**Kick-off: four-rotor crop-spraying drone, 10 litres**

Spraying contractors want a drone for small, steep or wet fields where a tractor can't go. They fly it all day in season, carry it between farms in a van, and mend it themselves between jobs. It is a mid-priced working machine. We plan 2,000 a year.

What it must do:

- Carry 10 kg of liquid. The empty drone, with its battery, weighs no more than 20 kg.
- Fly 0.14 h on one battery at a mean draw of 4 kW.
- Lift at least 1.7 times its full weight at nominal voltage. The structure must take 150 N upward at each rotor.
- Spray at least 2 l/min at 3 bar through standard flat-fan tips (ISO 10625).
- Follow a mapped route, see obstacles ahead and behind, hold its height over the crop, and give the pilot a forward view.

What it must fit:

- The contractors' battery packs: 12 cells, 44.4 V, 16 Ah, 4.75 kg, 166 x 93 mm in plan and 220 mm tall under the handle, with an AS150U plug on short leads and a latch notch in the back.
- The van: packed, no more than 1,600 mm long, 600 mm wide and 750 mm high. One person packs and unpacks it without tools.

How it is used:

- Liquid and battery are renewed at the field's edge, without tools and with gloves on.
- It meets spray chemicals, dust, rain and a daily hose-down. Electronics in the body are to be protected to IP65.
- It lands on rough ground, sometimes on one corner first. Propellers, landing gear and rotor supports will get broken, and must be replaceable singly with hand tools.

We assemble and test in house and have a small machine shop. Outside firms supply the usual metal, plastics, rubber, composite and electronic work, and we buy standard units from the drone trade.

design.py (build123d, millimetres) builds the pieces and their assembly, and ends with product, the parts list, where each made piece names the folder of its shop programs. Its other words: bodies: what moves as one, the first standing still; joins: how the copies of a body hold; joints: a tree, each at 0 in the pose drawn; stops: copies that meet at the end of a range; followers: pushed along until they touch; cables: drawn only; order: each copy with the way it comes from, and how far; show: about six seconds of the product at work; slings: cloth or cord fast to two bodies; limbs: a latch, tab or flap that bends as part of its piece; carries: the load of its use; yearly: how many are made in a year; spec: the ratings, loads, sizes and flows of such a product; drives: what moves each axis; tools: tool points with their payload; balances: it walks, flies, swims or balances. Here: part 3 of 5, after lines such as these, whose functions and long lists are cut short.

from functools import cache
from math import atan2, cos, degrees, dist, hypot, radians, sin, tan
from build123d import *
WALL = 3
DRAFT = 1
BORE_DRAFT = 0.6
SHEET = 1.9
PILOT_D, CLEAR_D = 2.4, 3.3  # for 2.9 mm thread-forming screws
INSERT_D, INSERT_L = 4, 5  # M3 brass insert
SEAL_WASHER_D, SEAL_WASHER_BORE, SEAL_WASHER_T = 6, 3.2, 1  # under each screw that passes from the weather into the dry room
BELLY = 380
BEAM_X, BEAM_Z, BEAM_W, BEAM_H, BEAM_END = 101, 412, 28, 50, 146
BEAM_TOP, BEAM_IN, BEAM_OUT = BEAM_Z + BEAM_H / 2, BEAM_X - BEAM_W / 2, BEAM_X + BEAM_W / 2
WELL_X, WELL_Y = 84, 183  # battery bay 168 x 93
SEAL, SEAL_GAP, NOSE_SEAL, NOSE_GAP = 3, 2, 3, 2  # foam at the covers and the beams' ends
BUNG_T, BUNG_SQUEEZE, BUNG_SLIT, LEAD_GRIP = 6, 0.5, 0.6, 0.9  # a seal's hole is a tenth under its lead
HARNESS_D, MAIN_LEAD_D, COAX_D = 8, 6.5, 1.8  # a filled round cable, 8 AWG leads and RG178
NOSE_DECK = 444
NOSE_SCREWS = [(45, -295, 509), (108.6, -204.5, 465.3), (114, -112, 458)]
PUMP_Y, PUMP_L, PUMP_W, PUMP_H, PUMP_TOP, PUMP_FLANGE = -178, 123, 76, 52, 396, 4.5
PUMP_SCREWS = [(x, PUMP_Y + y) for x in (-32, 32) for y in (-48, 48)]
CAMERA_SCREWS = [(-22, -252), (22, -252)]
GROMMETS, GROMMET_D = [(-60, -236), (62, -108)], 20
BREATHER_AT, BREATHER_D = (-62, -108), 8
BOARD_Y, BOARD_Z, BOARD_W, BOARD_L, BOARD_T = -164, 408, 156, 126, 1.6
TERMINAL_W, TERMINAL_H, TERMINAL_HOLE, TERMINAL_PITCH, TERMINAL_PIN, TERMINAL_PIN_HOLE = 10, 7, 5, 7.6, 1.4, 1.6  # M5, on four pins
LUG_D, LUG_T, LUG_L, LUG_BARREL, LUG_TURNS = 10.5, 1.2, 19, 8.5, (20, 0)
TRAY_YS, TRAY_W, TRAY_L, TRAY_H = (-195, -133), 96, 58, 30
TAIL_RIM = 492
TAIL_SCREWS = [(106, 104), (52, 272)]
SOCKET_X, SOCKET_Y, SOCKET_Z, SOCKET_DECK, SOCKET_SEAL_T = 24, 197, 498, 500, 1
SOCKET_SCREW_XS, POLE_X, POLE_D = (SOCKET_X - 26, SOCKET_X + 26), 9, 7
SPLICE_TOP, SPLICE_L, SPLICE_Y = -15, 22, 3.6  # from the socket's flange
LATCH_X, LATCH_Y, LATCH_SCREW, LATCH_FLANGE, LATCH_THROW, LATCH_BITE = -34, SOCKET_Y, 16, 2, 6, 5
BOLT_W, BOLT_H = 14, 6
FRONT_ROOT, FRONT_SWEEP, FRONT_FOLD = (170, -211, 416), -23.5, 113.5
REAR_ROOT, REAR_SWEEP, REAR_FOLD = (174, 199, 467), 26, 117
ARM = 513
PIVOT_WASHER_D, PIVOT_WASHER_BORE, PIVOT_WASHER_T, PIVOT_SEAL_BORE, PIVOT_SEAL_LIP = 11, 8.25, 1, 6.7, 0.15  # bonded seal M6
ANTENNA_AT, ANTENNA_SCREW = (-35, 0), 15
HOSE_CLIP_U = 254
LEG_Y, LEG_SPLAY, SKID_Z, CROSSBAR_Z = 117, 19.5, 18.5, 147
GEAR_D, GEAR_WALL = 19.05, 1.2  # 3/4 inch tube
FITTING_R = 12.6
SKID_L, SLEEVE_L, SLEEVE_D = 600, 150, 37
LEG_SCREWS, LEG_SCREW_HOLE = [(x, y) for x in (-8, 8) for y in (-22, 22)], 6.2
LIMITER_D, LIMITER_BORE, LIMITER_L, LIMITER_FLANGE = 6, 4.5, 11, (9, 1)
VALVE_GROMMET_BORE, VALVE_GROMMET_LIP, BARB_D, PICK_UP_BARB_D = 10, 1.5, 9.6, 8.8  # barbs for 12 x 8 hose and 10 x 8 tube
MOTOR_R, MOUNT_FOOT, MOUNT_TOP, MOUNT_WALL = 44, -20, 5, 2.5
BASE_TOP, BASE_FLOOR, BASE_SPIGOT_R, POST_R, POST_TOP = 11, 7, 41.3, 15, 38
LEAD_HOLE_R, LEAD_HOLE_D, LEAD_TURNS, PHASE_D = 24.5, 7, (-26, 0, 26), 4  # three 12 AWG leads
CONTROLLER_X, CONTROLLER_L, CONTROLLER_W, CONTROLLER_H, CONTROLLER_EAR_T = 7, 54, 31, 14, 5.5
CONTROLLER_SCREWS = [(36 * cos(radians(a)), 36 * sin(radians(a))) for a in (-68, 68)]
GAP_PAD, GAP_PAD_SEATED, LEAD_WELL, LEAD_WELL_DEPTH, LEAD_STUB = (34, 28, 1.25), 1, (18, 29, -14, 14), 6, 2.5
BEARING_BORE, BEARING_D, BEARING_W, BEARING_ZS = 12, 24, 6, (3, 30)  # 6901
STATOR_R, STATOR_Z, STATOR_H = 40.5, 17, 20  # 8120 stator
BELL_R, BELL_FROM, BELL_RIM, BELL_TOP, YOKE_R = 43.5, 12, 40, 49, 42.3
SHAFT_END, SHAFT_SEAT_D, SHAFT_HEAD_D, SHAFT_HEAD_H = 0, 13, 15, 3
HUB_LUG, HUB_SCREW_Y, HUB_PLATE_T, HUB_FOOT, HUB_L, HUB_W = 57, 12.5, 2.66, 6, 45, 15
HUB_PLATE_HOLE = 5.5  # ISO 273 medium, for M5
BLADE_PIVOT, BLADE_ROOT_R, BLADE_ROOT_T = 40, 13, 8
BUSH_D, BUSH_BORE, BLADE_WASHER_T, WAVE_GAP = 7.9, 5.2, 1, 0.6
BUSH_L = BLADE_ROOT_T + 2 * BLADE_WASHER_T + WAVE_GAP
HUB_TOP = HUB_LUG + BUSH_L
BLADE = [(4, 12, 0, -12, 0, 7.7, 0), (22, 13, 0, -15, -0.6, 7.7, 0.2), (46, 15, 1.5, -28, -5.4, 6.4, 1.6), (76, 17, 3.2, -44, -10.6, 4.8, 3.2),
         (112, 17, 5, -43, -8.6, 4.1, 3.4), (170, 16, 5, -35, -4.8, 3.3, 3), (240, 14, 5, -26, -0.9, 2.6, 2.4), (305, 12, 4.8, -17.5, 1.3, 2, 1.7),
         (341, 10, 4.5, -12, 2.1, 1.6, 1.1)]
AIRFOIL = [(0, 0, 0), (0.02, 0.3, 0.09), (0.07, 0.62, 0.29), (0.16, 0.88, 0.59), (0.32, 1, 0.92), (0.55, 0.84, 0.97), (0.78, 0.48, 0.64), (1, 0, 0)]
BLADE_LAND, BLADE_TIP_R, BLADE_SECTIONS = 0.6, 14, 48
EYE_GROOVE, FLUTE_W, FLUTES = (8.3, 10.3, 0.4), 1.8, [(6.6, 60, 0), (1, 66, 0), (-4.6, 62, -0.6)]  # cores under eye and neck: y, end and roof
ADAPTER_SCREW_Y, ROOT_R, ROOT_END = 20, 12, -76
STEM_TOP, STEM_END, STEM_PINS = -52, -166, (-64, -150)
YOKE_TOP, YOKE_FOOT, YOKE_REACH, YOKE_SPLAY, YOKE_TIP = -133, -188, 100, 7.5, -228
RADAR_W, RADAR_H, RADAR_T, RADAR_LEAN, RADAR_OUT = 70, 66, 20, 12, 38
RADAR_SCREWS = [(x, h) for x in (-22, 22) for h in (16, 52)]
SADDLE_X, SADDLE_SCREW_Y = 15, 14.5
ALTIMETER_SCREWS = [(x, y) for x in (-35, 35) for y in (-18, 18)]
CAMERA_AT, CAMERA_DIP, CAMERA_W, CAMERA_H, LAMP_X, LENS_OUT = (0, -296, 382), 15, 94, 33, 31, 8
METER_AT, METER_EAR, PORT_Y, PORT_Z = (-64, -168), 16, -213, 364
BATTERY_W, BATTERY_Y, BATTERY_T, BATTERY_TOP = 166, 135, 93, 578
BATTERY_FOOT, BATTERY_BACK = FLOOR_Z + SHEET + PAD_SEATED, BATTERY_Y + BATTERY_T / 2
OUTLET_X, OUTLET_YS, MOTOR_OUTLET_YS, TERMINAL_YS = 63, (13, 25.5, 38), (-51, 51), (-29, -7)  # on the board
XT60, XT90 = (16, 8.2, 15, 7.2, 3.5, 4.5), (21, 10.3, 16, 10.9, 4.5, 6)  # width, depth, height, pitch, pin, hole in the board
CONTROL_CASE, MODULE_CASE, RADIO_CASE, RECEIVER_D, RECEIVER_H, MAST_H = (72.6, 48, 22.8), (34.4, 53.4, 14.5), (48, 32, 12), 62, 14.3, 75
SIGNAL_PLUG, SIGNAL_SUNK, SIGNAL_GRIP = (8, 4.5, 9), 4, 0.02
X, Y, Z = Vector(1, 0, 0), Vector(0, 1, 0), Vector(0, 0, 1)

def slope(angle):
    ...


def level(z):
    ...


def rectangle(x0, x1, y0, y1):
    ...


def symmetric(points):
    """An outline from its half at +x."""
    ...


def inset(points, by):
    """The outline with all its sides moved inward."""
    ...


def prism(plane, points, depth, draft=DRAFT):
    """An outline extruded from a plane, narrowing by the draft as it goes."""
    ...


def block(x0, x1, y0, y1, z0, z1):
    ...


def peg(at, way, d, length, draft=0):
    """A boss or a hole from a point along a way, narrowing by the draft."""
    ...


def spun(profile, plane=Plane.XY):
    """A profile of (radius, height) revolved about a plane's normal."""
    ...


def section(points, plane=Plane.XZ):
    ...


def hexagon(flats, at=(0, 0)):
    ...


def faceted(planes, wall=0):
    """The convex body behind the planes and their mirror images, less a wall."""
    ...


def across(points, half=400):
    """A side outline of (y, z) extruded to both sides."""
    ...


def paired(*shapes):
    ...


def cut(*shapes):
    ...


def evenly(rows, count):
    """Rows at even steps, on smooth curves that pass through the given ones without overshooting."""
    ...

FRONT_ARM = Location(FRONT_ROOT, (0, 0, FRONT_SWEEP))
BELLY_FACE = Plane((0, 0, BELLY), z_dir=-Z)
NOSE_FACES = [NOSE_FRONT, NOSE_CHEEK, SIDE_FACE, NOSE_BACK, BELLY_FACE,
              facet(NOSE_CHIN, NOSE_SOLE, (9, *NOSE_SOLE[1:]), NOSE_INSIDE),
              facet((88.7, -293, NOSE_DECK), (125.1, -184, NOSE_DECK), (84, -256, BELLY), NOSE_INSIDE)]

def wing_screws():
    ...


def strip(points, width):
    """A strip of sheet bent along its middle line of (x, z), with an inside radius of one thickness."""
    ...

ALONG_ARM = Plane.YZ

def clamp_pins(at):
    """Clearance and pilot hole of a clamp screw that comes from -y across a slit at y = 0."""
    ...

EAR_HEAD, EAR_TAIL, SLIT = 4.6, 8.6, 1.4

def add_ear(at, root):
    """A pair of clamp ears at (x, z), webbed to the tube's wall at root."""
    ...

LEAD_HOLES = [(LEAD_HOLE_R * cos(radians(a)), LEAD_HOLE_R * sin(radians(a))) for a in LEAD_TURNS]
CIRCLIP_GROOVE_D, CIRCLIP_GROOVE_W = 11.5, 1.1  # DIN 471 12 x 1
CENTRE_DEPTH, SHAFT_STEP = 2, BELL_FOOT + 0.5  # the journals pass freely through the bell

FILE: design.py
SHAFT_PROFILE = [(0, SHAFT_END + CENTRE_DEPTH), (CENTRE_DEPTH * slope(30), SHAFT_END), (5.5, SHAFT_END), (BEARING_BORE / 2, SHAFT_END + 0.5), (BEARING_BORE / 2, BEARING_ZS[0] - CIRCLIP_GROOVE_W),
                 (CIRCLIP_GROOVE_D / 2, BEARING_ZS[0] - CIRCLIP_GROOVE_W), (CIRCLIP_GROOVE_D / 2, BEARING_ZS[0]), (BEARING_BORE / 2, BEARING_ZS[0]), (BEARING_BORE / 2, SHAFT_STEP),
                 (SHAFT_SEAT_D / 2, SHAFT_STEP + 1), (SHAFT_SEAT_D / 2, BELL_TOP), (SHAFT_HEAD_D / 2 - 0.01, BELL_TOP), (SHAFT_HEAD_D / 2 - 0.01, BELL_TOP + SHAFT_HEAD_H),
                 (0, BELL_TOP + SHAFT_HEAD_H)]


def make_motor_shaft():
    with BuildPart() as part:
        revolve(section(SHAFT_PROFILE), Axis.Z)
    return part.part


def make_stator():
    with BuildPart() as part:
        with BuildSketch(level(STATOR_Z)):
            Circle(STATOR_R)
            Circle(POST_R, mode=Mode.SUBTRACT)
            with PolarLocations(STATOR_R - 1, 36):
                Rectangle(5, 2, mode=Mode.SUBTRACT)
            with PolarLocations(22.5, 5, 60, 300):
                Circle(4, mode=Mode.SUBTRACT)
        extrude(amount=STATOR_H)
        add(spun([(29, STATOR_Z - 2), (31, STATOR_Z - 4), (36, STATOR_Z - 4), (38, STATOR_Z - 2), (38, STATOR_Z + STATOR_H + 2), (36, STATOR_Z + STATOR_H + 4),
                  (31, STATOR_Z + STATOR_H + 4), (29, STATOR_Z + STATOR_H + 2)]))
    return part.part


def make_magnet_ring():
    with BuildPart() as part:
        revolve(section(rectangle(YOKE_R, BELL_R, BELL_FROM, BELL_RIM)), Axis.Z)
        with BuildSketch(level(STATOR_Z)):
            with PolarLocations(STATOR_R + 1.25, 42):
                Rectangle(1.7, 5)
        extrude(amount=STATOR_H)
    return part.part


HUB_PILOT_H = SHAFT_HEAD_H + 0.5
HUB_TAPS = [(-BLADE_PIVOT, HUB_LUG), (0, HUB_TOP), (BLADE_PIVOT, HUB_LUG)]


def hub_blank(stock=0):
    """As cast, with that stock on its underside and in its pilot."""
    foot, end, side = level(BELL_TOP - stock), HUB_L / 2, HUB_W / 2
    with BuildPart() as part:
        add(prism(foot, symmetric([(6, -18), (17, -side + 1), (17, side - 1), (6, 18)]), HUB_FOOT + stock, 1.5))
        add(prism(foot, rectangle(-end, end, -side, side), HUB_TOP - BELL_TOP + stock, 1.5))
        for k in (-1, 1):
            add([peg((k * BLADE_PIVOT, 0, BELL_TOP - stock), Z, 16, HUB_LUG - BELL_TOP + stock, 1.5),
                 prism(foot, rectangle(k * (end - 2), k * BLADE_PIVOT, -6.5, 6.5), HUB_FOOT + stock, 1.5),
                 prism(foot, rectangle(k * (end - 5), k * (end - 2), -side - 2, side + 2), HUB_TOP - BELL_TOP - 2 + stock, 1.5)])
            cut(prism(foot, rectangle(k * 10, k * (end - 2.7), 2.7 - side, side - 2.7), 15 + stock, 2), peg((0, k * HUB_SCREW_Y, BELL_TOP + HUB_FOOT), -Z, 4.4, HUB_FOOT + stock, -1.2))
        cut(peg(foot.origin, Z, SHAFT_HEAD_D - 0.8, HUB_PILOT_H, 2.5), peg(foot.origin, Z, 9.6, 11 + stock, 2))
        cut(*(peg((x, 0, top), -Z, 3.2, top - BELL_TOP + stock, -2) for x, top in HUB_TAPS))
    return part.part


def make_prop_hub():
    """Its turned face lies on the bell's, and its bored pilot on the shaft's head."""
    r = SHAFT_HEAD_D / 2
    with BuildPart() as part:
        add(hub_blank())
        cut(spun([(0, BELL_TOP), (r + 0.4, BELL_TOP), (r, BELL_TOP + 0.4), (r, BELL_TOP + HUB_PILOT_H), (0, BELL_TOP + HUB_PILOT_H)]))
        cut(*(peg((x, 0, BELL_TOP), Z, 5, top - BELL_TOP) for x, top in HUB_TAPS))
    return part.part


def hub_plate_flat():
    with BuildSketch() as flat:
        Rectangle(2 * BLADE_PIVOT, HUB_W - 1)
        with GridLocations(BLADE_PIVOT, 0, 3, 1):
            Circle(8.5)
        fillet(flat.vertices().filter_by(lambda v: abs(abs(v.Y) - (HUB_W - 1) / 2) < 0.01), 4)
        with GridLocations(BLADE_PIVOT, 0, 3, 1):
            Circle(HUB_PLATE_HOLE / 2, mode=Mode.SUBTRACT)
    return flat.sketch


def make_hub_plate():
    with BuildPart() as part:
        extrude(hub_plate_flat(), HUB_PLATE_T)
    return part.part


def camber_line(x, y0, z0, y1, z1, camber):
    return [Vector(x, y0 + (y1 - y0) * f, z0 + (z1 - z0) * f + camber * rise) for f, _, rise in AIRFOIL]


def airfoil(x, y0, z0, y1, z1, thickness, camber):
    """A blade's section: the thickness stands upright on the camber line, so that both faces leave the mould."""
    upper, lower = ([point + Z * k * (BLADE_LAND + share * (thickness - BLADE_LAND)) / 2 for point, (_, share, _) in zip(camber_line(x, y0, z0, y1, z1, camber), AIRFOIL)]
                    for k in (1, -1))
    at = [f for f, _, _ in AIRFOIL]
    return Wire([Edge.make_spline(upper, parameters=at), Edge.make_line(upper[-1], lower[-1]), Edge.make_spline(lower, parameters=at), Edge.make_line(lower[0], upper[0])])


def make_blade(hand):
    """hand 1 turns anticlockwise, seen from above."""
    with BuildPart() as part:
        rows = list(evenly(BLADE, BLADE_SECTIONS))
        add(Solid.make_loft([airfoil(x, hand * y0, z0, hand * y1, *rest) for x, y0, z0, y1, *rest in rows]))
        tip = BLADE[-1][0] - BLADE_TIP_R - 0.2
        cut(block(tip, 400, -40, 40, -20, 20) - peg((tip, -hand, -20), Z, 2 * BLADE_TIP_R, 40))
        add([peg((0, 0, 0), Z * k, 2 * BLADE_ROOT_R, BLADE_ROOT_T / 2, DRAFT) for k in (-1, 1)])
        cut(peg((0, 0, -5), Z, BUSH_D + 0.3, 10))
        inner, outer, roof = EYE_GROOVE
        cut(spun([(inner - 0.2, -5), (outer + 0.2, -5), (outer, roof - 0.5), ((inner + outer) / 2, roof), (inner, roof - 0.5)]))
        for y, end, roof in FLUTES:  # their roofs run out gently
            flute = prism(level(-6), rectangle(BLADE_ROOT_R - abs(y) / 2, end, hand * y - FLUTE_W / 2 - 0.2, hand * y + FLUTE_W / 2 + 0.2), 6 + roof, 2)
            cut(flute.split(Plane((end - 12, 0, roof), z_dir=(1, 0, 4)), keep=Keep.BOTTOM))
    return part.part


def make_blade_bush():
    """The blade screw clamps it solid between hub and plate; the blade turns on it."""
    with BuildPart() as part:
        revolve(section(rectangle(BUSH_BORE / 2, BUSH_D / 2, 0, BUSH_L)), Axis.Z)
    return part.part


# ---------------------------------------------------------------- landing gear

GEAR_BORE, LEAD_IN = GEAR_D + 0.4, 0.8  # a skid slides through its tees, and their screws draw it to one side
LEG_SEAT, LEG_SOCKET_L, LEG_FLANGE_T, LEG_KEY_Z = 14, 64, 4.3, -46
LEG_REACH = (BELLY - SKID_Z) / cos(radians(LEG_SPLAY))
CROSSBAR_REACH = (BELLY - CROSSBAR_Z) / cos(radians(LEG_SPLAY))
TEE_SEAT, TEE_L, TEE_HALF, TEE_BOSS, TEE_SCREW_ZS = 12.5, 42, 18, 14, (0, 19)
CROSS_SEAT, CROSS_L = 14, 46
LEG_L = LEG_REACH - LEG_SEAT - TEE_SEAT
CROSSBAR_X = BEAM_X + CROSSBAR_REACH * sin(radians(LEG_SPLAY))
CROSSBAR_L = 2 * (CROSSBAR_X - CROSS_SEAT)
LEG_EARS, TEE_EARS, CROSS_EARS = [(16.5, -36), (16.5, -55)], [(-16.5, 34), (16.5, 34)], [(37.5, -16.5), (37.5, 16.5)]
LEVEL_IN_LEG = Rot(0, LEG_SPLAY, 0)


def gear_tube(length, pilots):
    with BuildPart() as part:
        with BuildSketch():
            Circle(GEAR_D / 2)
            Circle(GEAR_D / 2 - GEAR_WALL, mode=Mode.SUBTRACT)
        extrude(amount=length)
        cut(*(peg(*hole) for hole in pilots))
    return part.part


LEG_PILOTS = [((0, -GEAR_D / 2, LEG_REACH - CROSSBAR_REACH - TEE_SEAT), Y, PILOT_D, GEAR_D), ((GEAR_D / 2, 0, TEE_SCREW_ZS[1] - TEE_SEAT), -X, PILOT_D, 3),
              ((0, -GEAR_D / 2, LEG_REACH + LEG_KEY_Z - TEE_SEAT), Y, PILOT_D, 3)]
SKID_PILOTS = [((GEAR_D / 2, 0, SKID_L / 2 + k * LEG_Y), -X, PILOT_D, 3) for k in (-1, 1)]
CROSSBAR_PILOTS = [((GEAR_D / 2, 0, CROSSBAR_L / 2), -X, PILOT_D, 3)]
STEM_HOLES = [((0, -GEAR_D / 2, z - STEM_END), Y, 3.2, GEAR_D) for z in STEM_PINS]


def make_leg():
    return gear_tube(LEG_L, LEG_PILOTS)


def make_skid():
    return gear_tube(SKID_L, SKID_PILOTS)


def make_crossbar():
    return gear_tube(CROSSBAR_L, CROSSBAR_PILOTS)


def make_skid_sleeve():
    with BuildPart() as part:
        with BuildSketch():
            Circle(SLEEVE_D / 2)
            Circle(GEAR_D / 2 - 0.25, mode=Mode.SUBTRACT)
        extrude(amount=SLEEVE_L)
    return part.part


def leg_seat(z, way):
    """A seat for the leg's end at height z, open toward that way, with the drill's point."""
    return spun([(0, z - way * GEAR_D / 2 * slope(31)), (GEAR_D / 2, z), (GEAR_D / 2, z + way * 60), (0, z + way * 60)])


def lead_in(mouth, way, d):
    """The chamfer at the mouth of a bore that runs in that way."""
    return peg(mouth, way, d + 2 * LEAD_IN, LEAD_IN + 1, 45)


def leg_bore():
    """As cored; it is drilled straight, so that both screws grip."""
    return peg((0, 0, -LEG_SEAT), -Z, GEAR_D - 1.1, 60, -0.5) + prism(level(-26), rectangle(0, 30, -SLIT / 2, SLIT / 2), -44, -BORE_DRAFT)


def leg_socket_blank():
    """Along the leg, with its origin at the middle of the flange's top. A locating screw clocks it on the leg before it is clamped."""
    ridge = 29 * slope(BORE_DRAFT)
    with BuildPart() as part:
        add(LEVEL_IN_LEG * (across([(-29, 0), (29, 0), (29, -LEG_FLANGE_T + ridge), (0, -LEG_FLANGE_T), (-29, -LEG_FLANGE_T + ridge)], 20)
                            & prism(Plane.XZ, rectangle(-13.5, 15, -9, 3), 30, BORE_DRAFT).fuse(prism(Plane.XZ, rectangle(-13.5, 15, -9, 3), -30, BORE_DRAFT))))
        add(spun([(0, 8), (FITTING_R, 8), (FITTING_R, 0.5 - LEG_SOCKET_L), (FITTING_R - 1, -LEG_SOCKET_L), (0, -LEG_SOCKET_L)]))
        for k in (-1, 1):
            for x, reach in ((-7, 15), (0, 21), (7, 15)):
                gusset = prism(Plane.XZ.offset(-k * 8), rectangle(x - 1.4, x + 1.6, -32, 2), -k * 14)
                add(gusset.split(Plane((0, k * reach, -4), z_dir=(0, k, -0.36 if x == 0 else -0.25)), keep=Keep.BOTTOM))
        for ear in LEG_EARS:
            add_ear(ear, (11, ear[1]))
        add(peg((0, 0, LEG_KEY_Z), -Y, 8, TEE_BOSS, DRAFT))
        cut(LEVEL_IN_LEG * block(-40, 40, -40, 40, 0, 20), leg_bore(), peg((0, 0, 3 - LEG_SEAT), Z, 18, 22, -DRAFT), peg((0, 0, -LEG_SEAT), Z, 14, 4, -DRAFT),
            peg((0, 0, LEG_KEY_Z), -Y, CLEAR_D, 15), *(pin for ear in LEG_EARS for pin in clamp_pins(ear)))
    return part.part


def make_leg_socket():
    with BuildPart() as part:
        add(leg_socket_blank())
        cut(leg_seat(-LEG_SEAT, -1), lead_in((0, 0, -LEG_SOCKET_L), Z, GEAR_D), *(LEVEL_IN_LEG * peg((*p, 0), -Z, LEG_SCREW_HOLE, LEG_FLANGE_T) for p in LEG_SCREWS))
    return part.part


def tee_bore():
    return peg((0, 0, TEE_SEAT), Z, GEAR_D - 0.7, 40, -0.5) + peg((0, 0, TEE_SEAT), -Z, 16.6, TEE_SEAT, DRAFT) + prism(level(24), rectangle(-30, 30, -SLIT / 2, SLIT / 2), 26, -BORE_DRAFT)


def skid_bore(way):
    return peg((0, 0, 0), X * way, GEAR_BORE, TEE_HALF, -0.5) + lead_in((way * TEE_HALF, 0, 0), X * -way, GEAR_BORE + 0.3)


def skid_tee_blank():
    """The skid runs along x, the leg up z."""
    with BuildPart() as part:
        add([peg((-TEE_HALF, 0, 0), X, 2 * FITTING_R, 2 * TEE_HALF), peg((0, 0, 0), Z, 2 * FITTING_R - 0.6, TEE_L), *(peg((0, 0, z), -Y, 8, TEE_BOSS, DRAFT) for z in TEE_SCREW_ZS)])
        for ear in TEE_EARS:
            add_ear(ear, (ear[0] * 2 / 3, ear[1]))
        cut(tee_bore(), *(skid_bore(k) for k in (-1, 1)), *(peg((0, 0, z), -Y, CLEAR_D, 15) for z in TEE_SCREW_ZS),
            *(pin for ear in TEE_EARS for pin in clamp_pins(ear)))
    return part.part


def make_skid_tee():
    with BuildPart() as part:
        add(skid_tee_blank())
        cut(leg_seat(TEE_SEAT, 1), lead_in((0, 0, TEE_L), -Z, GEAR_D))
    return part.part


LEG_IN_TEE = Plane((0, 0, 0), x_dir=Y, z_dir=(sin(radians(LEG_SPLAY)), 0, cos(radians(LEG_SPLAY))))


def crossbar_tee_bores():
    return [peg(LEG_IN_TEE.z_dir * -70, LEG_IN_TEE.z_dir, GEAR_D, 140), peg((0, 0, 0), X, GEAR_D - 0.02, 90).split(Plane((0, 0, 0), z_dir=LEG_IN_TEE.y_dir), keep=Keep.BOTTOM)]


def make_crossbar_tee(hand):
    """One half, at -y for hand -1: the crossbar runs along x, the leg leans toward it."""
    with BuildPart() as part:
        add([spun([(0, -20), (FITTING_R, -18.5), (FITTING_R, 18.5), (0, 20)], LEG_IN_TEE), peg((0, 0, 0), Y * hand, 8, TEE_BOSS, DRAFT),
             spun([(0, 0), (FITTING_R - 0.3, 0), (FITTING_R - 0.3, CROSS_L), (0, CROSS_L + 1.5)], Plane.YZ)])
        for ear in CROSS_EARS:
            add_ear(ear, (ear[0], ear[1] * 2 / 3))
        cut(*crossbar_tee_bores())
        cut(block(-40, 60, *sorted((hand * SLIT / 2, -hand * 30)), -40, 40), peg((0, 0, 0), Y * hand, CLEAR_D, 15), *(pin for ear in CROSS_EARS for pin in clamp_pins(ear)))
    return part.part


# ---------------------------------------------------------------- radars

BRACKET_Z = -GEAR_D / 2 - SHEET
BRACKET_W, BRACKET_BACK, BRACKET_RISE = 82, 25, 62
CHEEK = [(-32, 0), (-32, 8), (-27, 50), (-20, 50), (-12, 12), (-12, 0)]  # y, and height over the bracket's underside
RADAR_FACE = Plane((0, -RADAR_OUT, BRACKET_Z + SHEET / 2), x_dir=X, z_dir=(0, -cos(radians(RADAR_LEAN)), sin(radians(RADAR_LEAN))))
BRACKET_LINE = [(BRACKET_BACK, BRACKET_Z + SHEET / 2), *(tuple(RADAR_FACE.from_local_coords((0, h, 0)))[1:] for h in (0, BRACKET_RISE))]
CHEEK_X = BRACKET_W / 2 + 2 * SHEET
SADDLE_SCREWS = [(x, y) for x in (-SADDLE_X, SADDLE_X) for y in (-SADDLE_SCREW_Y, SADDLE_SCREW_Y)]
BRACKET_HOLES = [(0, 0), *SADDLE_SCREWS, *ALTIMETER_SCREWS]


def make_radar_bracket():
    """Origin on the crossbar's axis; the radar looks along -y."""
    mid = BRACKET_Z + SHEET / 2
    with BuildPart() as part:
        add(strip(BRACKET_LINE, BRACKET_W).rotate(Axis.Z, 90))
        add(strip([(-CHEEK_X, 60), (-CHEEK_X, mid), (CHEEK_X, mid), (CHEEK_X, 60)], 80) & across([(y, BRACKET_Z + (h or -1)) for y, h in CHEEK]))
        cut(*(peg((*p, BRACKET_Z), Z, CLEAR_D, SHEET) for p in BRACKET_HOLES),
            *(peg(RADAR_FACE.from_local_coords((*p, -SHEET)), RADAR_FACE.z_dir, CLEAR_D, 2 * SHEET) for p in RADAR_SCREWS))
    return part.part


SADDLE_FOOT = 0.5 - GEAR_D / 2


def saddle_throat():
    return [peg((-40, 0, 0), X, GEAR_D, 80), prism(level(0), rectangle(-40, 40, -GEAR_D / 2, GEAR_D / 2), -12, -DRAFT)]


def make_radar_saddle():
    foot = SADDLE_FOOT
    with BuildPart() as part:
        add([spun([(0, -6.5), (FITTING_R, -6), (FITTING_R, 6), (0, 6.5)], ALONG_ARM) & block(-9, 9, -20, 20, 0, 20), prism(level(0), rectangle(-6, 6, -FITTING_R, FITTING_R), foot, -DRAFT)])
        add([peg((0, k * SADDLE_SCREW_Y, 3), -Z, 7, 3 - foot, -DRAFT) for k in (-1, 1)])
        cut(*saddle_throat(), *(peg((0, k * SADDLE_SCREW_Y, foot), Z, PILOT_D + 0.1, 10, BORE_DRAFT) for k in (-1, 1)))
    return part.part


def case_seam(width, length, at):
    """The groove between a radar's case and its radome."""
    with BuildSketch(Plane(at)) as ring:
        Rectangle(width + 2, length + 2)
        RectangleRounded(width - 1.2, length - 1.2, 6.4, mode=Mode.SUBTRACT)
    return extrude(ring.sketch, 0.8, mode=Mode.PRIVATE)


def make_obstacle_radar():
    """Stands on its back; y runs up the bracket."""
    with BuildPart() as part:
        with BuildSketch():
            with Locations((0, 4 + RADAR_H / 2)):
                RectangleRounded(RADAR_W, RADAR_H, 7)
        extrude(amount=RADAR_T)
        chamfer(part.edges().group_by(Axis.Z)[-1], 2)
        add([peg((k * (RADAR_W / 2 - 6), 4 + RADAR_H, 5), Z, 12, 10) for k in (-1, 1)] + [peg((-8, RADAR_H, 9), Y, 7, 16)])
        cut(*(peg((*p, 0), Z, 3, 7) for p in RADAR_SCREWS), case_seam(RADAR_W, RADAR_H, (0, 4 + RADAR_H / 2, 16)))
    return part.part


def make_height_radar():
    """Hangs from z = 0 on four posts."""
    with BuildPart() as part:
        with BuildSketch(level(-13)):
            with Locations((0, -4)):
                RectangleRounded(86, 64, 7)
        extrude(amount=-24)
        chamfer(part.edges().group_by(Axis.Z)[0], 2)
        add([peg((*p, 0), -Z, 8, 14) for p in ALTIMETER_SCREWS] + [peg((-12, -46, -24), Y, 10, 88)])
        cut(*(peg((*p, 0), -Z, 3, 7) for p in ALTIMETER_SCREWS), case_seam(86, 64, (0, -4, -31)))
    return part.part


# ---------------------------------------------------------------- spray booms

def make_nozzle_adapter():
    """Holds the soft root's flange under the motor mount; z = 0 is its top."""
    with BuildPart() as part:
        revolve(section([(ROOT_R + 3.2, 0), (ROOT_R + 5.4, 0), (ROOT_R + 5.2, -5), (ROOT_R + 2.8, -7), (ROOT_R + 2.5, -20), (ROOT_R + 0.1, -20), (ROOT_R + 0.3, -2.6), (ROOT_R + 3.1, -2.6)]), Axis.Z)
        for k in (-1, 1):
            add(peg((0, k * ADAPTER_SCREW_Y, 0), -Z, 9, 4.4, DRAFT))
            cut(peg((0, k * ADAPTER_SCREW_Y, 0), -Z, CLEAR_D, 5))
        add([Rot(0, 0, a) * prism(level(0), rectangle(ROOT_R + 3.4, ROOT_R + 9, -2, 2), -9) for a in (-35, 35, 145, 215)])
    return part.part


def root_pin():
    return peg((0, -20, STEM_PINS[0]), Y, 3, 40)


def make_nozzle_root():
    top = MOUNT_FOOT
    with BuildPart() as part:
        revolve(section([(6.5, top), (ROOT_R + 3, top), (ROOT_R + 3, top - 3), (ROOT_R, top - 3), (ROOT_R, ROOT_END), (GEAR_D / 2, ROOT_END), (GEAR_D / 2, STEM_TOP), (6, STEM_TOP)]), Axis.Z)
        cut(root_pin())
    return part.part


def make_nozzle_stem():
    return gear_tube(STEM_TOP - STEM_END, STEM_HOLES)


YOKE_ARMS = [Rot(0, 0, YOKE_SPLAY), Rot(0, 0, 180 - YOKE_SPLAY)]
YOKE_BOSS, YOKE_TIP_R, VALVE_SPIGOT, VALVE_SEAT_L = 14, 10.5, 15, 17
YOKE_EAR, YOKE_EAR_HALF, YOKE_CLIP_Y, YOKE_CLIP_H = (-16.5, YOKE_TOP - 4.5), 6.5, YOKE_BOSS + 12, 6
YOKE_SEAM, YOKE_LUG = 38, (30, -187)
YOKE_BACK = [(0, -166), (22, -169), (YOKE_REACH - 12, -201), (YOKE_REACH + 12, -210)]
YOKE_BELLY = [(0, YOKE_FOOT), (22, YOKE_FOOT), (YOKE_REACH - 12, -218), (YOKE_REACH + 12, -218)]


def yoke_band(upper, lower):
    return prism(Plane.XZ.offset(-30), upper + lower[::-1], 60, 0)


def yoke_pin():
    return peg((0, -20, STEM_PINS[1]), Y, 3.2, 40)


def yoke_blank():
    roof = [(x, z - 2.6) for x, z in YOKE_BACK]
    with BuildPart() as part:
        add([peg((0, 0, YOKE_FOOT), Z, 2 * FITTING_R + 1.4, YOKE_TOP - YOKE_FOOT, DRAFT), peg((0, -YOKE_BOSS, STEM_PINS[1]), Y, 9, 2 * YOKE_BOSS)])
        for arm in YOKE_ARMS:
            channel = prism(level(-220), rectangle(0, YOKE_REACH, -9, 9), 60, BORE_DRAFT) & yoke_band(YOKE_BACK, YOKE_BELLY)
            waist = (YOKE_REACH, 0, YOKE_BELLY[-1][1])
            tip = peg(waist, Z, 2 * YOKE_TIP_R, 30, BORE_DRAFT) & yoke_band(YOKE_BACK, [(0, -240), (YOKE_REACH + 12, -240)])
            add([arm * channel, arm * tip, arm * peg(waist, -Z, 2 * YOKE_TIP_R, waist[2] - YOKE_TIP, BORE_DRAFT)])
            hollow = prism(level(-229), rectangle(13.2, YOKE_REACH - 10, -6.7, 6.7), 70, BORE_DRAFT) & yoke_band(roof, [(0, -240), (YOKE_REACH + 12, -240)])
            hollow -= [prism(level(-160), rectangle(YOKE_LUG[0] - 4, YOKE_LUG[0] + 4, k * 3, k * 9), -70, 0.5) for k in (-1, 1)]
            cut(arm * hollow, arm * peg((YOKE_REACH, 0, YOKE_TIP), Z, VALVE_SPIGOT - 0.6, VALVE_SEAT_L, BORE_DRAFT),
                arm * peg((YOKE_REACH, 0, YOKE_TIP + VALVE_SEAT_L), Z, VALVE_SPIGOT + 1.2, 30, -DRAFT))
            seam = block(YOKE_SEAM - 0.5, YOKE_SEAM + 0.5, -12, 12, -220, -160)
            cut(arm * (seam - (prism(level(-220), rectangle(0, YOKE_REACH, -8.5, 8.5), 60, BORE_DRAFT) & yoke_band([(x, z - 0.5) for x, z in YOKE_BACK], [(0, -240), (YOKE_REACH + 12, -240)]))))
        add([prism(Plane.XZ.offset(10.5), rectangle(-YOKE_EAR_HALF, YOKE_EAR_HALF, YOKE_TOP - 9, YOKE_TOP), 10, 0.5),
             prism(level(YOKE_TOP - YOKE_CLIP_H), rectangle(-1.6, 1.6, 11, YOKE_CLIP_Y), YOKE_CLIP_H), peg((0, YOKE_CLIP_Y, YOKE_TOP - YOKE_CLIP_H), Z, 12, YOKE_CLIP_H, DRAFT)])
        cut(peg((0, YOKE_CLIP_Y, YOKE_TOP - YOKE_CLIP_H), Z, 8, YOKE_CLIP_H, -DRAFT), prism(level(YOKE_TOP - YOKE_CLIP_H), rectangle(-3.2, 3.2, YOKE_CLIP_Y, 40), YOKE_CLIP_H, -DRAFT),
            prism(level(YOKE_TOP - 11.5), rectangle(-SLIT / 2, SLIT / 2, -30, 0), 12, -BORE_DRAFT))
        cut(peg((0, 0, STEM_END), Z, GEAR_D - 1, 40, -BORE_DRAFT), peg((0, 0, YOKE_FOOT), Z, 21, STEM_END - YOKE_FOOT - 4, DRAFT), yoke_pin())
        cut(peg((0, 0, STEM_END), -Z, 13, 4, DRAFT))  # drains the stem
    return part.part


VALVE_SEATS = [((arm * Pos(YOKE_REACH, 0, YOKE_TIP)).position, Z, VALVE_SPIGOT, 20) for arm in YOKE_ARMS]
YOKE_LUGS = [arm * Plane((YOKE_LUG[0], k * 8.66, YOKE_LUG[1]), z_dir=(0, k, 0)).location for arm, k in zip(YOKE_ARMS, (-1, 1))]
YOKE_DRILLS = [((YOKE_EAR_HALF, *YOKE_EAR), -X, PILOT_D, 2 * YOKE_EAR_HALF), ((YOKE_EAR_HALF, *YOKE_EAR), -X, CLEAR_D, YOKE_EAR_HALF),
               *(((lug * Pos(Z)).position, lug.position - (lug * Pos(Z)).position, PILOT_D, 8) for lug in YOKE_LUGS)]  # these start clear of the drafted wall


def make_yoke():
    with BuildPart() as part:
        add(yoke_blank())
        cut(leg_seat(STEM_END, 1), *(peg(*hole) for hole in VALVE_SEATS + YOKE_DRILLS))
    return part.part


def make_nozzle_body():
    """Anti-drip valve body: spigot up from z = 0, the valve's cap toward +x."""
    spigot = VALVE_SPIGOT / 2 + 0.045
    with BuildPart() as part:
        revolve(section([(4, 16), (5.2, 16), (5.2, 7), (6.4, 7), (6.4, 20), (spigot - 0.4, 20), (spigot + 0.5, VALVE_SEAT_L + 0.1), (spigot, VALVE_SEAT_L + 0.1), (spigot, 0), (12, 0),
                         (12, -3), (9, -4), (9, -34), (11, -36), (11, -43), (9, -43), (9, -54), (3, -54), (3, 0), (4, 0)]), Axis.Z)
        cut(*(Rot(0, 0, a) * block(5.6, 9, -1, 1, 7, 21) for a in range(0, 360, 90)))  # four barbed legs
        add(Solid.make_sphere(12.5, Plane((0, 0, -22))) - peg((0, 0, -40), Z, 6, 40))
        add(spun([(0, 6), (12, 6), (13, 13), (16.5, 14), (16.5, 26), (13, 30), (7, 42), (2.5, 42), (2.5, 38), (0, 38)], Plane((0, 0, -22), x_dir=Y, z_dir=X)))
        add([Pos(0, 0, -22) * Rot(a, 0, 0) * prism(Plane.XZ.offset(-1), [(14, 10), (14, 18), (27, 18), (41, 8), (41, 5)], 2, 0) for a in range(30, 390, 60)])
    return part.part


def make_nozzle_cap():
    with BuildPart() as part:
        revolve(section([(9, 0), (13.5, 0), (13.5, -11), (11, -21), (5, -21), (5, -13), (9, -13)]), Axis.Z)
        add([prism(Plane.YZ.offset(-1.5), [(k * 10, -3), (k * 18, -4), (k * 20, -21), (k * 10, -21)], 3, 0) for k in (-1, 1)])
    return part.part


def make_spray_tip():
    with BuildPart() as part:
        revolve(section([(2, 2), (8.5, 2), (8.5, 0), (5, 0), (5, -10), (3.5, -12), (0.6, -12), (0.6, -10), (2, -8)]), Axis.Z)
        cut(block(-6, 6, -0.5, 0.5, -12, -10.5))
    return part.part


TEE_PORT, TEE_DROP, COLLET_D, COLLET_L = 20, 20, 10, 5

def make_hose_tee():
    """Push-in tee for 8 mm hose: one port up, two along x; its lug lies against y = 0 at the origin."""
    with BuildPart() as part:
        add([peg((-TEE_PORT, 8, -TEE_DROP), X, 14, 2 * TEE_PORT), peg((0, 12, -TEE_DROP), Z, 14, 12), block(-5, 5, 0, 3, -TEE_DROP, 5)])
        cut(peg((-TEE_PORT, 8, -TEE_DROP), X, 8, 2 * TEE_PORT), peg((0, 12, -TEE_DROP), Z, 8, 12), peg((0, 0, 0), Y, 3.2, 3))
        cut(peg((0, 12, 12 - TEE_DROP), -Z, COLLET_D, COLLET_L), *(peg((k * TEE_PORT, 8, -TEE_DROP), -X * k, COLLET_D, COLLET_L) for k in (-1, 1)))
    return part.part


def make_collet():
    """The release ring of a push-in port."""
    with BuildPart() as part:
        revolve(section([(4, -COLLET_L), (COLLET_D / 2, -COLLET_L), (COLLET_D / 2, 1.5), (7.2, 1.5), (7.2, 4), (4, 4)]), Axis.Z)
    return part.part


# ---------------------------------------------------------------- bought units

def make_case(length, width, height, radius=3):
    """A potted module, standing on z = 0."""
    with BuildPart() as part:
        with BuildSketch():
            RectangleRounded(length, width, radius)
        extrude(amount=height)
        chamfer(part.edges().group_by(Axis.Z)[-1], min(1, radius / 2))
    return part.part


def signal_outline():
    x, y = SIGNAL_PLUG[0] / 2, SIGNAL_PLUG[1] / 2
    return [(-x, -y), (x, -y), (x, y - 1.5), (x - 1.5, y), (-x, y)]


def make_signal_plug():
    """Keyed by one bevelled corner; z = 0 is the mouth of its socket."""
    with BuildPart() as part:
        extrude(section(signal_outline(), level(-SIGNAL_SUNK)), SIGNAL_PLUG[2])
    return part.part


def make_control_unit(size, ports):
    """A module with sockets for signal plugs in its top."""
    with BuildPart() as part:
        add(make_case(*size))
        cut(*(prism(Plane((*port, size[2])), inset(signal_outline(), SIGNAL_GRIP), -SIGNAL_SUNK, 0) for port in ports))
    return part.part


def make_mast():
    """Holds the satellite receiver and its compass up under the nose cover's ridge, away from the battery's current."""
    with BuildPart() as part:
        revolve(section([(0, 0), (16, 0), (16, 2), (5, 4), (5, 12), (3, 12), (3, MAST_H - 10), (5, MAST_H - 10), (5, MAST_H - 4), (20, MAST_H - 2), (20, MAST_H), (0, MAST_H)]), Axis.Z)
    return part.part


def make_disc(d, height, bore=0):
    with BuildPart() as part:
        with BuildSketch():
            Circle(d / 2)
            if bore:
                Circle(bore / 2, mode=Mode.SUBTRACT)
        extrude(amount=height)
    return part.part


CONTROLLER_FOOT = MOUNT_FOOT + MOUNT_WALL + GAP_PAD_SEATED
CONTROLLER_END, EAR_FOOT = CONTROLLER_X - CONTROLLER_L / 2, BEARING_ZS[0] - CONTROLLER_EAR_T
HARNESS_ROOT = (CONTROLLER_END - 8, 0, CONTROLLER_FOOT + CONTROLLER_H / 2)


def lead_well():
    return prism(level(CONTROLLER_FOOT), rectangle(*LEAD_WELL), LEAD_WELL_DEPTH, 0)


def make_speed_controller():
    """In the motor's frame. The harness and the lamp's lead are potted into its end. It is screwed under the motor's base while that lies upside down on the bench:
    the stator's leads come through three eyelets into an open well, where they are soldered, checked and potted."""
    with BuildPart() as part:
        add(Pos(CONTROLLER_X, 0, CONTROLLER_FOOT) * make_case(CONTROLLER_L, CONTROLLER_W, CONTROLLER_H))
        add(peg(HARNESS_ROOT, X, HARNESS_D + 3, CONTROLLER_END - HARNESS_ROOT[0]))
        for x, y in CONTROLLER_SCREWS:
            root = y / abs(y) * (CONTROLLER_W / 2 - 3)
            add([peg((x, y, EAR_FOOT), Z, 8, CONTROLLER_EAR_T), prism(level(EAR_FOOT), rectangle(x - 4, x + 4, root, y), CONTROLLER_EAR_T, 0),
                 prism(level(EAR_FOOT), rectangle(x - 4, x + 4, root, y * 0.7), -4, 0)])
        cut(lead_well(), *(peg((*p, CONTROLLER_FOOT), Z, PHASE_D, CONTROLLER_H) for p in LEAD_HOLES), *(peg((*p, EAR_FOOT), Z, 3.4, CONTROLLER_EAR_T) for p in CONTROLLER_SCREWS))
    return part.part


def make_lead_potting():
    with BuildPart() as part:
        add(lead_well())
        cut(*(peg((*p, CONTROLLER_FOOT + LEAD_WELL_DEPTH), -Z, PHASE_D, LEAD_STUB) for p in LEAD_HOLES))
    return part.part


def make_sheet(length, width, thickness):
    with BuildPart() as part:
        with BuildSketch():
            Rectangle(length, width)
        extrude(amount=thickness)
    return part.part


def make_position_lamp():
    with BuildPart() as part:
        add(prism(level(0), rectangle(-14, 14, -8.5, 8.5), -6.5, 12))
        fillet(part.edges().group_by(Axis.Z)[0], 3)
    return part.part


def make_pump():
    """Hangs from its flange at z = 0; the head with its ports is at -y."""
    port = (PORT_Y - PUMP_Y, PORT_Z - PUMP_TOP)
    with BuildPart() as part:
        with BuildSketch():
            RectangleRounded(PUMP_W, PUMP_L, 6)
            with Locations([(x, y - PUMP_Y) for x, y in PUMP_SCREWS]):
                Circle(2.2, mode=Mode.SUBTRACT)
        extrude(amount=-PUMP_FLANGE)
        add(block(-26, 26, -PUMP_L / 2, -12, -PUMP_H, -PUMP_FLANGE))
        chamfer(part.edges().filter_by(Axis.Y).group_by(Axis.Z)[0], 6)
        add([peg((0, -12, 25 - PUMP_H), Y, 50, PUMP_L / 2 + 10), peg((METER_AT[0], *port), X, 16, 48 - METER_AT[0]), peg((METER_AT[0], port[0] - 8, port[1]), Y, 17, 20)])
        add(peg((55, port[0] - TEE_PORT, port[1]), Y, 15, 2 * TEE_PORT) + peg((40, *port), X, 14, 15))
        cut(peg((55, port[0] - TEE_PORT, port[1]), Y, 8, 2 * TEE_PORT), peg((METER_AT[0], port[0], port[1]), Y, 12, 12))
        cut(*(peg((55, port[0] + k * TEE_PORT, port[1]), -Y * k, COLLET_D, COLLET_L) for k in (-1, 1)))
    return part.part


def make_flow_meter():
    with BuildPart() as part:
        with BuildSketch():
            SlotOverall(2 * METER_EAR + 9, 11)
            with GridLocations(2 * METER_EAR, 0, 2, 1):
                Circle(CLEAR_D / 2, mode=Mode.SUBTRACT)
        extrude(amount=-2.5)
        add([peg((0, 0, 0), -Z, 24, 25), peg((0, -26, PORT_Z - BELLY), Y, BARB_D, 52)])
        cut(peg((0, -26, PORT_Z - BELLY), Y, 6, 52))
    return part.part


CAMERA = Plane(CAMERA_AT, x_dir=X, z_dir=(0, -cos(radians(CAMERA_DIP)), -sin(radians(CAMERA_DIP))))


def make_camera():
    """Camera and lamp housing; z is the way it looks."""
    with BuildPart() as part:
        with BuildSketch():
            SlotOverall(CAMERA_W, CAMERA_H)
        extrude(amount=-32)
        fillet(part.edges().group_by(Axis.Z)[-1], 4)
        add([peg((0, 0, 0), Z, 20, LENS_OUT, 8), *(peg((k * LAMP_X, 0, -1), Z, 21.5, 2) for k in (-1, 1)), CAMERA.to_local_coords(block(-28, 28, -272, -246, BELLY - 3, BELLY))])
        cut(CAMERA.to_local_coords(faceted([NOSE_FACES[5].offset(0.8), BELLY_FACE, level(450)])),
            *(CAMERA.to_local_coords(peg((*p, BELLY), -Z, CLEAR_D, 3)) for p in CAMERA_SCREWS), *(peg((k * LAMP_X, 0, 1), -Z, 17, 3) for k in (-1, 1)))
    return part.part


def make_battery():
    """Stands on z = 0, with its carrying handle across the aircraft and the latch's notch in its back."""
    height = BATTERY_TOP - BATTERY_FOOT
    with BuildPart() as part:
        with BuildSketch():
            RectangleRounded(BATTERY_W, BATTERY_T, 7)
        extrude(amount=height - 40)
        chamfer(part.edges().group_by(Axis.Z)[0], 3)
        add(prism(level(height - 40), rectangle(-79, 79, -44, 42), 40))
        bow = prism(Plane.XZ.offset(-10), symmetric([(76, height - 12), (66, height + 44), (60, height + 48)]), 50, 0) - prism(Plane.XZ.offset(-10), symmetric([(64, height), (57, height + 38)]), 50, 0)
        add(bow & across([(-28, height - 12), (-2, height - 12), (-5, height + 48), (-25, height + 48)]))
        with BuildSketch(Plane.YZ.offset(-45)):  # the grip and its ribs
            with Locations((-15, height + 44)):
                Ellipse(14, 6)
        extrude(amount=90)
        cut(*(block(x - 1.5, x + 1.5, -30, 0, height + 47.5, height + 51) for x in range(-35, 36, 10)))
        add(paired(peg((70, -15, height - 16), X, 30, 10), block(70, 80, -30, 0, height - 16, height)))
        add([block(SOCKET_X - 13, SOCKET_X + 13, 7, 27, height, height + 3), *(block(x - 1.5, x + 1.5, -45.5, 43.5, height - 40, height - 2) for x in range(-60, 61, 20))])
        cut(*paired(peg((80, -15, height - 16), -X, 11, 1.5), *(prism(Plane.YZ.offset(80), rectangle(y, y + 3, height - 34, height - 4), -4.5, 0) for y in (10, 18, 26))))
        ledge = SOCKET_DECK + LATCH_FLANGE - BATTERY_FOOT - 0.3
        cut(block(LATCH_X - BOLT_W / 2 - 2, LATCH_X + BOLT_W / 2 + 2, BATTERY_T / 2 - LATCH_BITE - 1, BATTERY_T / 2, ledge, ledge + BOLT_H + 3))
    return part.part


BOLT_TIP, BOLT_END, LATCH_FRONT, LATCH_BACK = BATTERY_BACK - LATCH_BITE - LATCH_Y, 4, WELL_Y + 1 - LATCH_Y, 12
KNOB = (-4, 4, -7, -2)


def make_latch_case():
    """Lies in the tail cover's recess; the origin is between its screws, and the bolt comes out toward -y."""
    top = LATCH_FLANGE + BOLT_H + 0.2
    with BuildPart() as part:
        with BuildSketch():
            with Locations((0, (LATCH_FRONT + LATCH_BACK) / 2)):
                RectangleRounded(2 * LATCH_SCREW + 10, LATCH_BACK - LATCH_FRONT, 3)
            with GridLocations(2 * LATCH_SCREW, 0, 2, 1):
                Circle(CLEAR_D / 2, mode=Mode.SUBTRACT)
        extrude(amount=LATCH_FLANGE)
        add(block(-BOLT_W / 2 - 2, BOLT_W / 2 + 2, LATCH_FRONT, LATCH_BACK, LATCH_FLANGE, top + 1.5))
        cut(block(-BOLT_W / 2 - 0.1, BOLT_W / 2 + 0.1, LATCH_FRONT, BOLT_END + LATCH_THROW + 0.5, LATCH_FLANGE, top),
            block(KNOB[0] - 0.2, KNOB[1] + 0.2, KNOB[2], KNOB[3] + LATCH_THROW, top, top + 1.5))
    return part.part


def make_latch_bolt():
    """The battery pushes it back by its bevel and it springs into the notch; a thumb draws it by its knob while the other hand lifts."""
    foot, top = LATCH_FLANGE + 0.1, LATCH_FLANGE + 0.1 + BOLT_H
    with BuildPart() as part:
        add(across([(BOLT_TIP, foot), (BOLT_END, foot), (BOLT_END, top), (BOLT_TIP + LATCH_THROW, top), (BOLT_TIP, foot + 0.5)], BOLT_W / 2))
        add([block(*KNOB, top, top + 2), block(-BOLT_W / 2, BOLT_W / 2, *KNOB[2:], top + 2, top + 10)])
    return part.part


def make_battery_socket():
    """AS150U panel socket; z = 0 is under its flange."""
    with BuildPart() as part:
        with BuildSketch():
            with Locations((SOCKET_X, 0)):
                RectangleRounded(62, 21, 3)
            with Locations([(x, 0) for x in SOCKET_SCREW_XS]):
                Circle(CLEAR_D / 2, mode=Mode.SUBTRACT)
        extrude(amount=3)
        with BuildSketch(level(-14)):
            with Locations((SOCKET_X, 0)):
                RectangleRounded(36, 12, 3)
        extrude(amount=36)
        with BuildSketch(level(8)):
            with Locations((SOCKET_X, 0)):
                RectangleRounded(32, 9, 2)
        extrude(amount=14, mode=Mode.SUBTRACT)
        add([peg((SOCKET_X + k * POLE_X, 0, -14), -Z, POLE_D, 9) for k in (-1, 1)])
    return part.part


def make_splice():
    """Soldered on a pole of the battery socket and crimped on that pole's two leads; z = 0 is its top."""
    with BuildPart() as part:
        with BuildSketch():
            SlotOverall(2 * SPLICE_Y + 10, 10, rotation=90)
        extrude(amount=-SPLICE_L)
        cut(peg((0, 0, 0), -Z, POLE_D + 0.1, 8), *(peg((0, k * SPLICE_Y, -SPLICE_L), Z, MAIN_LEAD_D, 11) for k in (-1, 1)))
    return part.part


def make_terminal():
    """Four pins through the board keep it from turning under its screw."""
    with BuildPart() as part:
        with BuildSketch():
            Rectangle(TERMINAL_W, TERMINAL_W)
            Circle(TERMINAL_HOLE / 2, mode=Mode.SUBTRACT)
        extrude(amount=TERMINAL_H)
        with BuildSketch():
            with GridLocations(TERMINAL_PITCH, TERMINAL_PITCH, 2, 2):
                Circle(TERMINAL_PIN / 2)
        extrude(amount=-BOARD_T - 0.8)
    return part.part


def make_lug():
    """Its ring lies on z = 0, its barrel points along x."""
    with BuildPart() as part:
        add([peg((0, 0, 0), Z, LUG_D, LUG_T), block(0, 10, -3.5, 3.5, 0, LUG_T), peg((8, 0, LUG_BARREL / 2 + 0.3), X, LUG_BARREL, LUG_L - 8)])
        cut(peg((0, 0, 0), Z, 5.3, LUG_T), peg((LUG_L, 0, LUG_BARREL / 2 + 0.3), -X, MAIN_LEAD_D, LUG_L - 9))
    return part.part


def make_battery_plug():
    with BuildPart() as part:
        with BuildSketch():
            RectangleRounded(31.8, 8.8, 2)
        extrude(amount=14)
        with BuildSketch(level(14)):
            RectangleRounded(38, 17, 4)
        extrude(amount=60)
    return part.part


def connector_pins(kind):
    return [peg((k * kind[3] / 2, 0, 0), -Z, kind[4], 7) for k in (-1, 1)]


def make_connector(kind, plug):
    """An XT60 or XT90, keyed by two bevelled corners at its minus pin; the socket stands on the board, the plug in the socket."""
    x, y, height = kind[0] / 2, kind[1] / 2, kind[2]
    with BuildPart() as part:
        extrude(section([(-x, -y), (x - 3, -y), (x, 2.5 - y), (x, y - 2.5), (x - 3, y), (-x, y)], Plane.XY), height)
        if plug:
            add(connector_pins(kind))
        else:
            cut(*(Pos(0, 0, height) * pin for pin in connector_pins(kind)))
    return part.part


def make_socket_cap():
    """Blanks a spare XT60 socket; z = 0 is the socket's top."""
    with BuildPart() as part:
        add(make_case(XT60[0] + 1, XT60[1] + 1, 3, 1))
        add(connector_pins(XT60))
    return part.part


def make_grommet(leads):
    """Push-in grommet with a hole for each lead. A knife cut from its rim lets it go over leads that have their plugs on; the cut has no width, and the panel's hole
    presses it shut. The panel's outer face is z = 0."""
    r = GROMMET_D / 2
    with BuildPart() as part:
        revolve(section([(0, 2), (r + 2.5, 2), (r + 2.5, 0), (r + 0.4, 0), (r + 0.4, -WALL), (r + 1.2, -WALL), (r - 1, -WALL - 3), (7.5, -WALL - 3), (7.5, -WALL), (0, -WALL)]), Axis.Z)
        fillet(part.edges().filter_by(GeomType.CIRCLE).group_by(SortBy.RADIUS)[-1].sort_by(Axis.Z)[-1], 0.8)
        cut(*(peg((x, -y, 2), -Z, LEAD_GRIP * d, WALL + 2) for x, y, d in leads))
    return part.part


def make_breather():
    """Its membrane lets the bay dry out and the barometer breathe; the panel's outer face is z = 0."""
    r = BREATHER_D / 2
    with BuildPart() as part:
        revolve(section([(0, 2), (r + 2, 2), (r + 2, 0), (r, 0), (r, -WALL), (r + 0.6, -WALL), (r - 0.6, -WALL - 2), (2, -WALL - 2), (2, 1), (0, 1)]), Axis.Z)
    return part.part


def make_insert():
    with BuildPart() as part:
        revolve(section(rectangle(1.5, INSERT_D / 2, -INSERT_L, 0)), Axis.Z)
    return part.part


def make_limiter():
    """Takes a leg screw's preload past the nylon to the beam; z = 0 is under its flange."""
    bore, r, (flange, rim) = LIMITER_BORE / 2, LIMITER_D / 2, LIMITER_FLANGE
    with BuildPart() as part:
        revolve(section([(bore, -LIMITER_L), (r - 0.2, -LIMITER_L), (r, 0.4 - LIMITER_L), (r, 0), (flange / 2, 0), (flange / 2, rim), (bore, rim)]), Axis.Z)
    return part.part


def make_screw(d, length, head="pan"):
    """The head stands on z = 0. pan: thread-forming, cross recess; cap: ISO 4762; button: ISO 7380."""
    r, button = d / 2, min(1.9 * d, 10.5) / 2
    top = {"pan": [(0.95 * d, 0), (0.95 * d, 0.48 * d), (0.62 * d, 0.83 * d)], "cap": [(0.75 * d + 0.5, 0), (0.75 * d + 0.5, 0.9 * d), (0.68 * d + 0.45, d)],
           "button": [(button, 0), (button, 0.08 * d), (0.76 * d, 0.34 * d), (0.38 * d, 0.55 * d)]}[head]
    tip = [(0.1 * d, -length), (r, 0.8 * d - length)] if head == "pan" else [(0.38 * d, -length), (r, 0.12 * d - length)]
    height = top[-1][1]
    with BuildPart() as part:
        revolve(section([(0, -length), *tip, (r, 0), *top, (0, height)]), Axis.Z)
        if head == "pan":
            cut(block(-0.45 * d, 0.45 * d, -0.1 * d, 0.1 * d, height / 2, height), block(-0.1 * d, 0.1 * d, -0.45 * d, 0.45 * d, height / 2, height))
        else:
            cut(prism(level(height), hexagon(0.8 * d if head == "cap" else 0.64 * d), -0.55 * height, 0))
    return part.part


def make_lock_nut(d, flats, hex_height, height):
    with BuildPart() as part:
        extrude(section(hexagon(flats), Plane.XY), hex_height)
        add(peg((0, 0, hex_height), Z, 0.94 * flats, height - hex_height, 20))
        cut(peg((0, 0, 0), Z, d, height))
    return part.part


def make_wave_washer(d, bore, sheet, height):
    """Three waves, at their working height."""
    wave = (height - sheet) / 2
    edges = [Edge.make_spline([(r * cos(radians(a)), r * sin(radians(a)), wave + wave * cos(radians(3 * a))) for a in range(0, 360, 10)], periodic=True) for r in (bore / 2, d / 2)]
    with BuildPart() as part:
        extrude(Face.make_surface_from_curves(*edges), amount=sheet, dir=(0, 0, 1))
    return part.part


def make_pivot_seal():
    """The rubber lip inside a pivot bolt's washer; it stands out on both sides until the bolt is tight."""
    r, web, t, lip = PIVOT_SEAL_BORE / 2, PIVOT_WASHER_BORE / 2 - 0.01, PIVOT_WASHER_T, PIVOT_SEAL_LIP
    with BuildPart() as part:
        revolve(section([(r, 0.3), (r + 0.2, -lip), (r + 0.4, -lip), (web, 0), (web, t), (r + 0.4, t + lip), (r + 0.2, t + lip), (r, t - 0.3)]), Axis.Z)
    return part.part


def make_sealing_washer():
    return make_disc(SEAL_WASHER_D, SEAL_WASHER_T, SEAL_WASHER_BORE)


def make_spring_pin(d, length):
    with BuildPart() as part:
        revolve(section([(0.3 * d, 0), (d / 2, 0), (d / 2, 0.6 - length), (0.42 * d, -length), (0.3 * d, -length)]), Axis.Z)
        cut(block(0, d, -0.15, 0.15, -length, 0))
    return part.part


def make_bearing_ring(outer):
    return make_disc(BEARING_D, BEARING_W, 15.9) if outer else make_disc(15.8, BEARING_W, BEARING_BORE)


def make_circlip():
    with BuildPart() as part:
        with BuildSketch():
            with Locations((0.3, 0)):
                Circle(7.5)
            with Locations((-7, 2.6), (-7, -2.6)):
                Circle(1.7)
                Circle(0.8, mode=Mode.SUBTRACT)
            Circle(CIRCLIP_GROOVE_D / 2, mode=Mode.SUBTRACT)
            with Locations((-7, 0)):
                Rectangle(6, 1.6, mode=Mode.SUBTRACT)
        extrude(amount=1)
    return part.part


# ---------------------------------------------------------------- where each copy stands

def seat(at, way):
    """The place of a screw whose head bears at a point and which comes from that way."""
    return Plane(tuple(at), z_dir=tuple(way)).location


def other_side(points):
    return [*points, *((-x, *rest) for x, *rest in points)]


def each(frames, *places):
    return [frame * place for frame in frames for place in places]


def up(z):
    return Pos(0, 0, z)


HOME, OVER, ABOUT = Location(), Rot(180, 0, 0), Rot(0, 0, 180)
# Arms 1 to 4: front left, front right, rear left, rear right
ARMS = [Location((hand * x, y, z), (0, 0, sweep if hand > 0 else 180 - sweep)) for (x, y, z), sweep in ((FRONT_ROOT, FRONT_SWEEP), (REAR_ROOT, REAR_SWEEP)) for hand in (1, -1)]
HINGES = [ARMS[0], ARMS[1] * OVER, ARMS[2] * OVER, ARMS[3]]
FOLDS = [FRONT_FOLD, FRONT_FOLD, REAR_FOLD, REAR_FOLD]
MOTORS = each(ARMS, Pos(ARM, 0, 0))
HUBS = each(MOTORS, Rot(0, 0, 90))
SENSES = [-1, 1, 1, -1]
BLADE_Z = HUB_LUG + BLADE_WASHER_T + BLADE_ROOT_T / 2
BLADE_PLACES = [Pos(BLADE_PIVOT, 0, 0), ABOUT * Pos(BLADE_PIVOT, 0, 0)]
BOOMS = MOTORS[:2]
NOZZLES = each(BOOMS, *(arm * Pos(YOKE_REACH, 0, YOKE_TIP) for arm in YOKE_ARMS))
HOSE_TEES = each(BOOMS, Pos(0, YOKE_BOSS, STEM_PINS[1]))
HOSE_CLIPS = each(ARMS[:2], Pos(HOSE_CLIP_U, 0, 0))
POSTS = [Pos(hand * p.X, p.Y, NOSE_DECK + SHEET) * Rot(0, 0, hand * FRONT_SWEEP) for p in [(FRONT_ARM * Pos(*ANTENNA_AT)).position] for hand in (1, -1)]
POST_HOLES = [Pos(0, k * ANTENNA_SCREW, 0) for k in (-1, 1)]
LEG_TOPS = [Pos(hand * BEAM_X, y, BELLY) * (HOME if hand > 0 else ABOUT) for y in (-LEG_Y, LEG_Y) for hand in (1, -1)]
LEGS = each(LEG_TOPS, Rot(0, -LEG_SPLAY, 0))
LIMITERS = each(LEG_TOPS, *(seat((x, y, abs(y) * slope(BORE_DRAFT) - LEG_FLANGE_T), -Z) for x, y in LEG_SCREWS))
SKID_TEES = each(LEGS, up(-LEG_REACH) * Rot(0, 0, 90))
CROSS_TEES = each(LEG_TOPS, Pos(CROSSBAR_X - BEAM_X, 0, CROSSBAR_Z - BELLY) * ABOUT)
SKIDS = [turn * Pos(BEAM_X, 0, BELLY) * Rot(0, -LEG_SPLAY, 0) * up(-LEG_REACH) * Rot(90, 0, 0) for turn in (HOME, ABOUT)]
RADARS = [turn * Pos(0, -LEG_Y, CROSSBAR_Z) for turn in (HOME, ABOUT)]
GUIDES = [turn * Plane((BEAM_IN, 0, BEAM_Z), x_dir=Z, z_dir=-X).location for turn in (HOME, ABOUT)]
COVER_SEATS = other_side([*NOSE_SCREWS, *((*p, TAIL_RIM + SEAL_GAP) for p in TAIL_SCREWS), *((*p, TAIL_RIM) for p in wing_screws())])
OUTLETS, MOTOR_OUTLETS, TERMINALS = ([Pos(hand * OUTLET_X, BOARD_Y + y, BOARD_Z + BOARD_T) * (HOME if hand > 0 else ABOUT) for y in ys for hand in (1, -1)]
                                     for ys in (OUTLET_YS, MOTOR_OUTLET_YS[::-1], TERMINAL_YS))  # bevel and minus pin outboard
PLUGGED, SPARE = [1, 2, 3], [0, 4, 5]  # pump, power module, backup module; for options
LUGS = [terminal * up(TERMINAL_H) * Rot(0, 0, hand * turn) for terminal, (turn, hand) in zip(TERMINALS, ((turn, hand) for turn in LUG_TURNS for hand in (1, -1)))]
TRAY_TOP = BOARD_Z + BOARD_T + TRAY_H
CONTROL, MODULES, RADIO = Pos(0, TRAY_YS[0], TRAY_TOP), [Pos(k * 18, TRAY_YS[1], TRAY_TOP) for k in (1, -1)], Pos(0, TRAY_YS[1] - 8, TRAY_TOP + MODULE_CASE[2])
RECEIVER = CONTROL * up(CONTROL_CASE[2] + MAST_H)
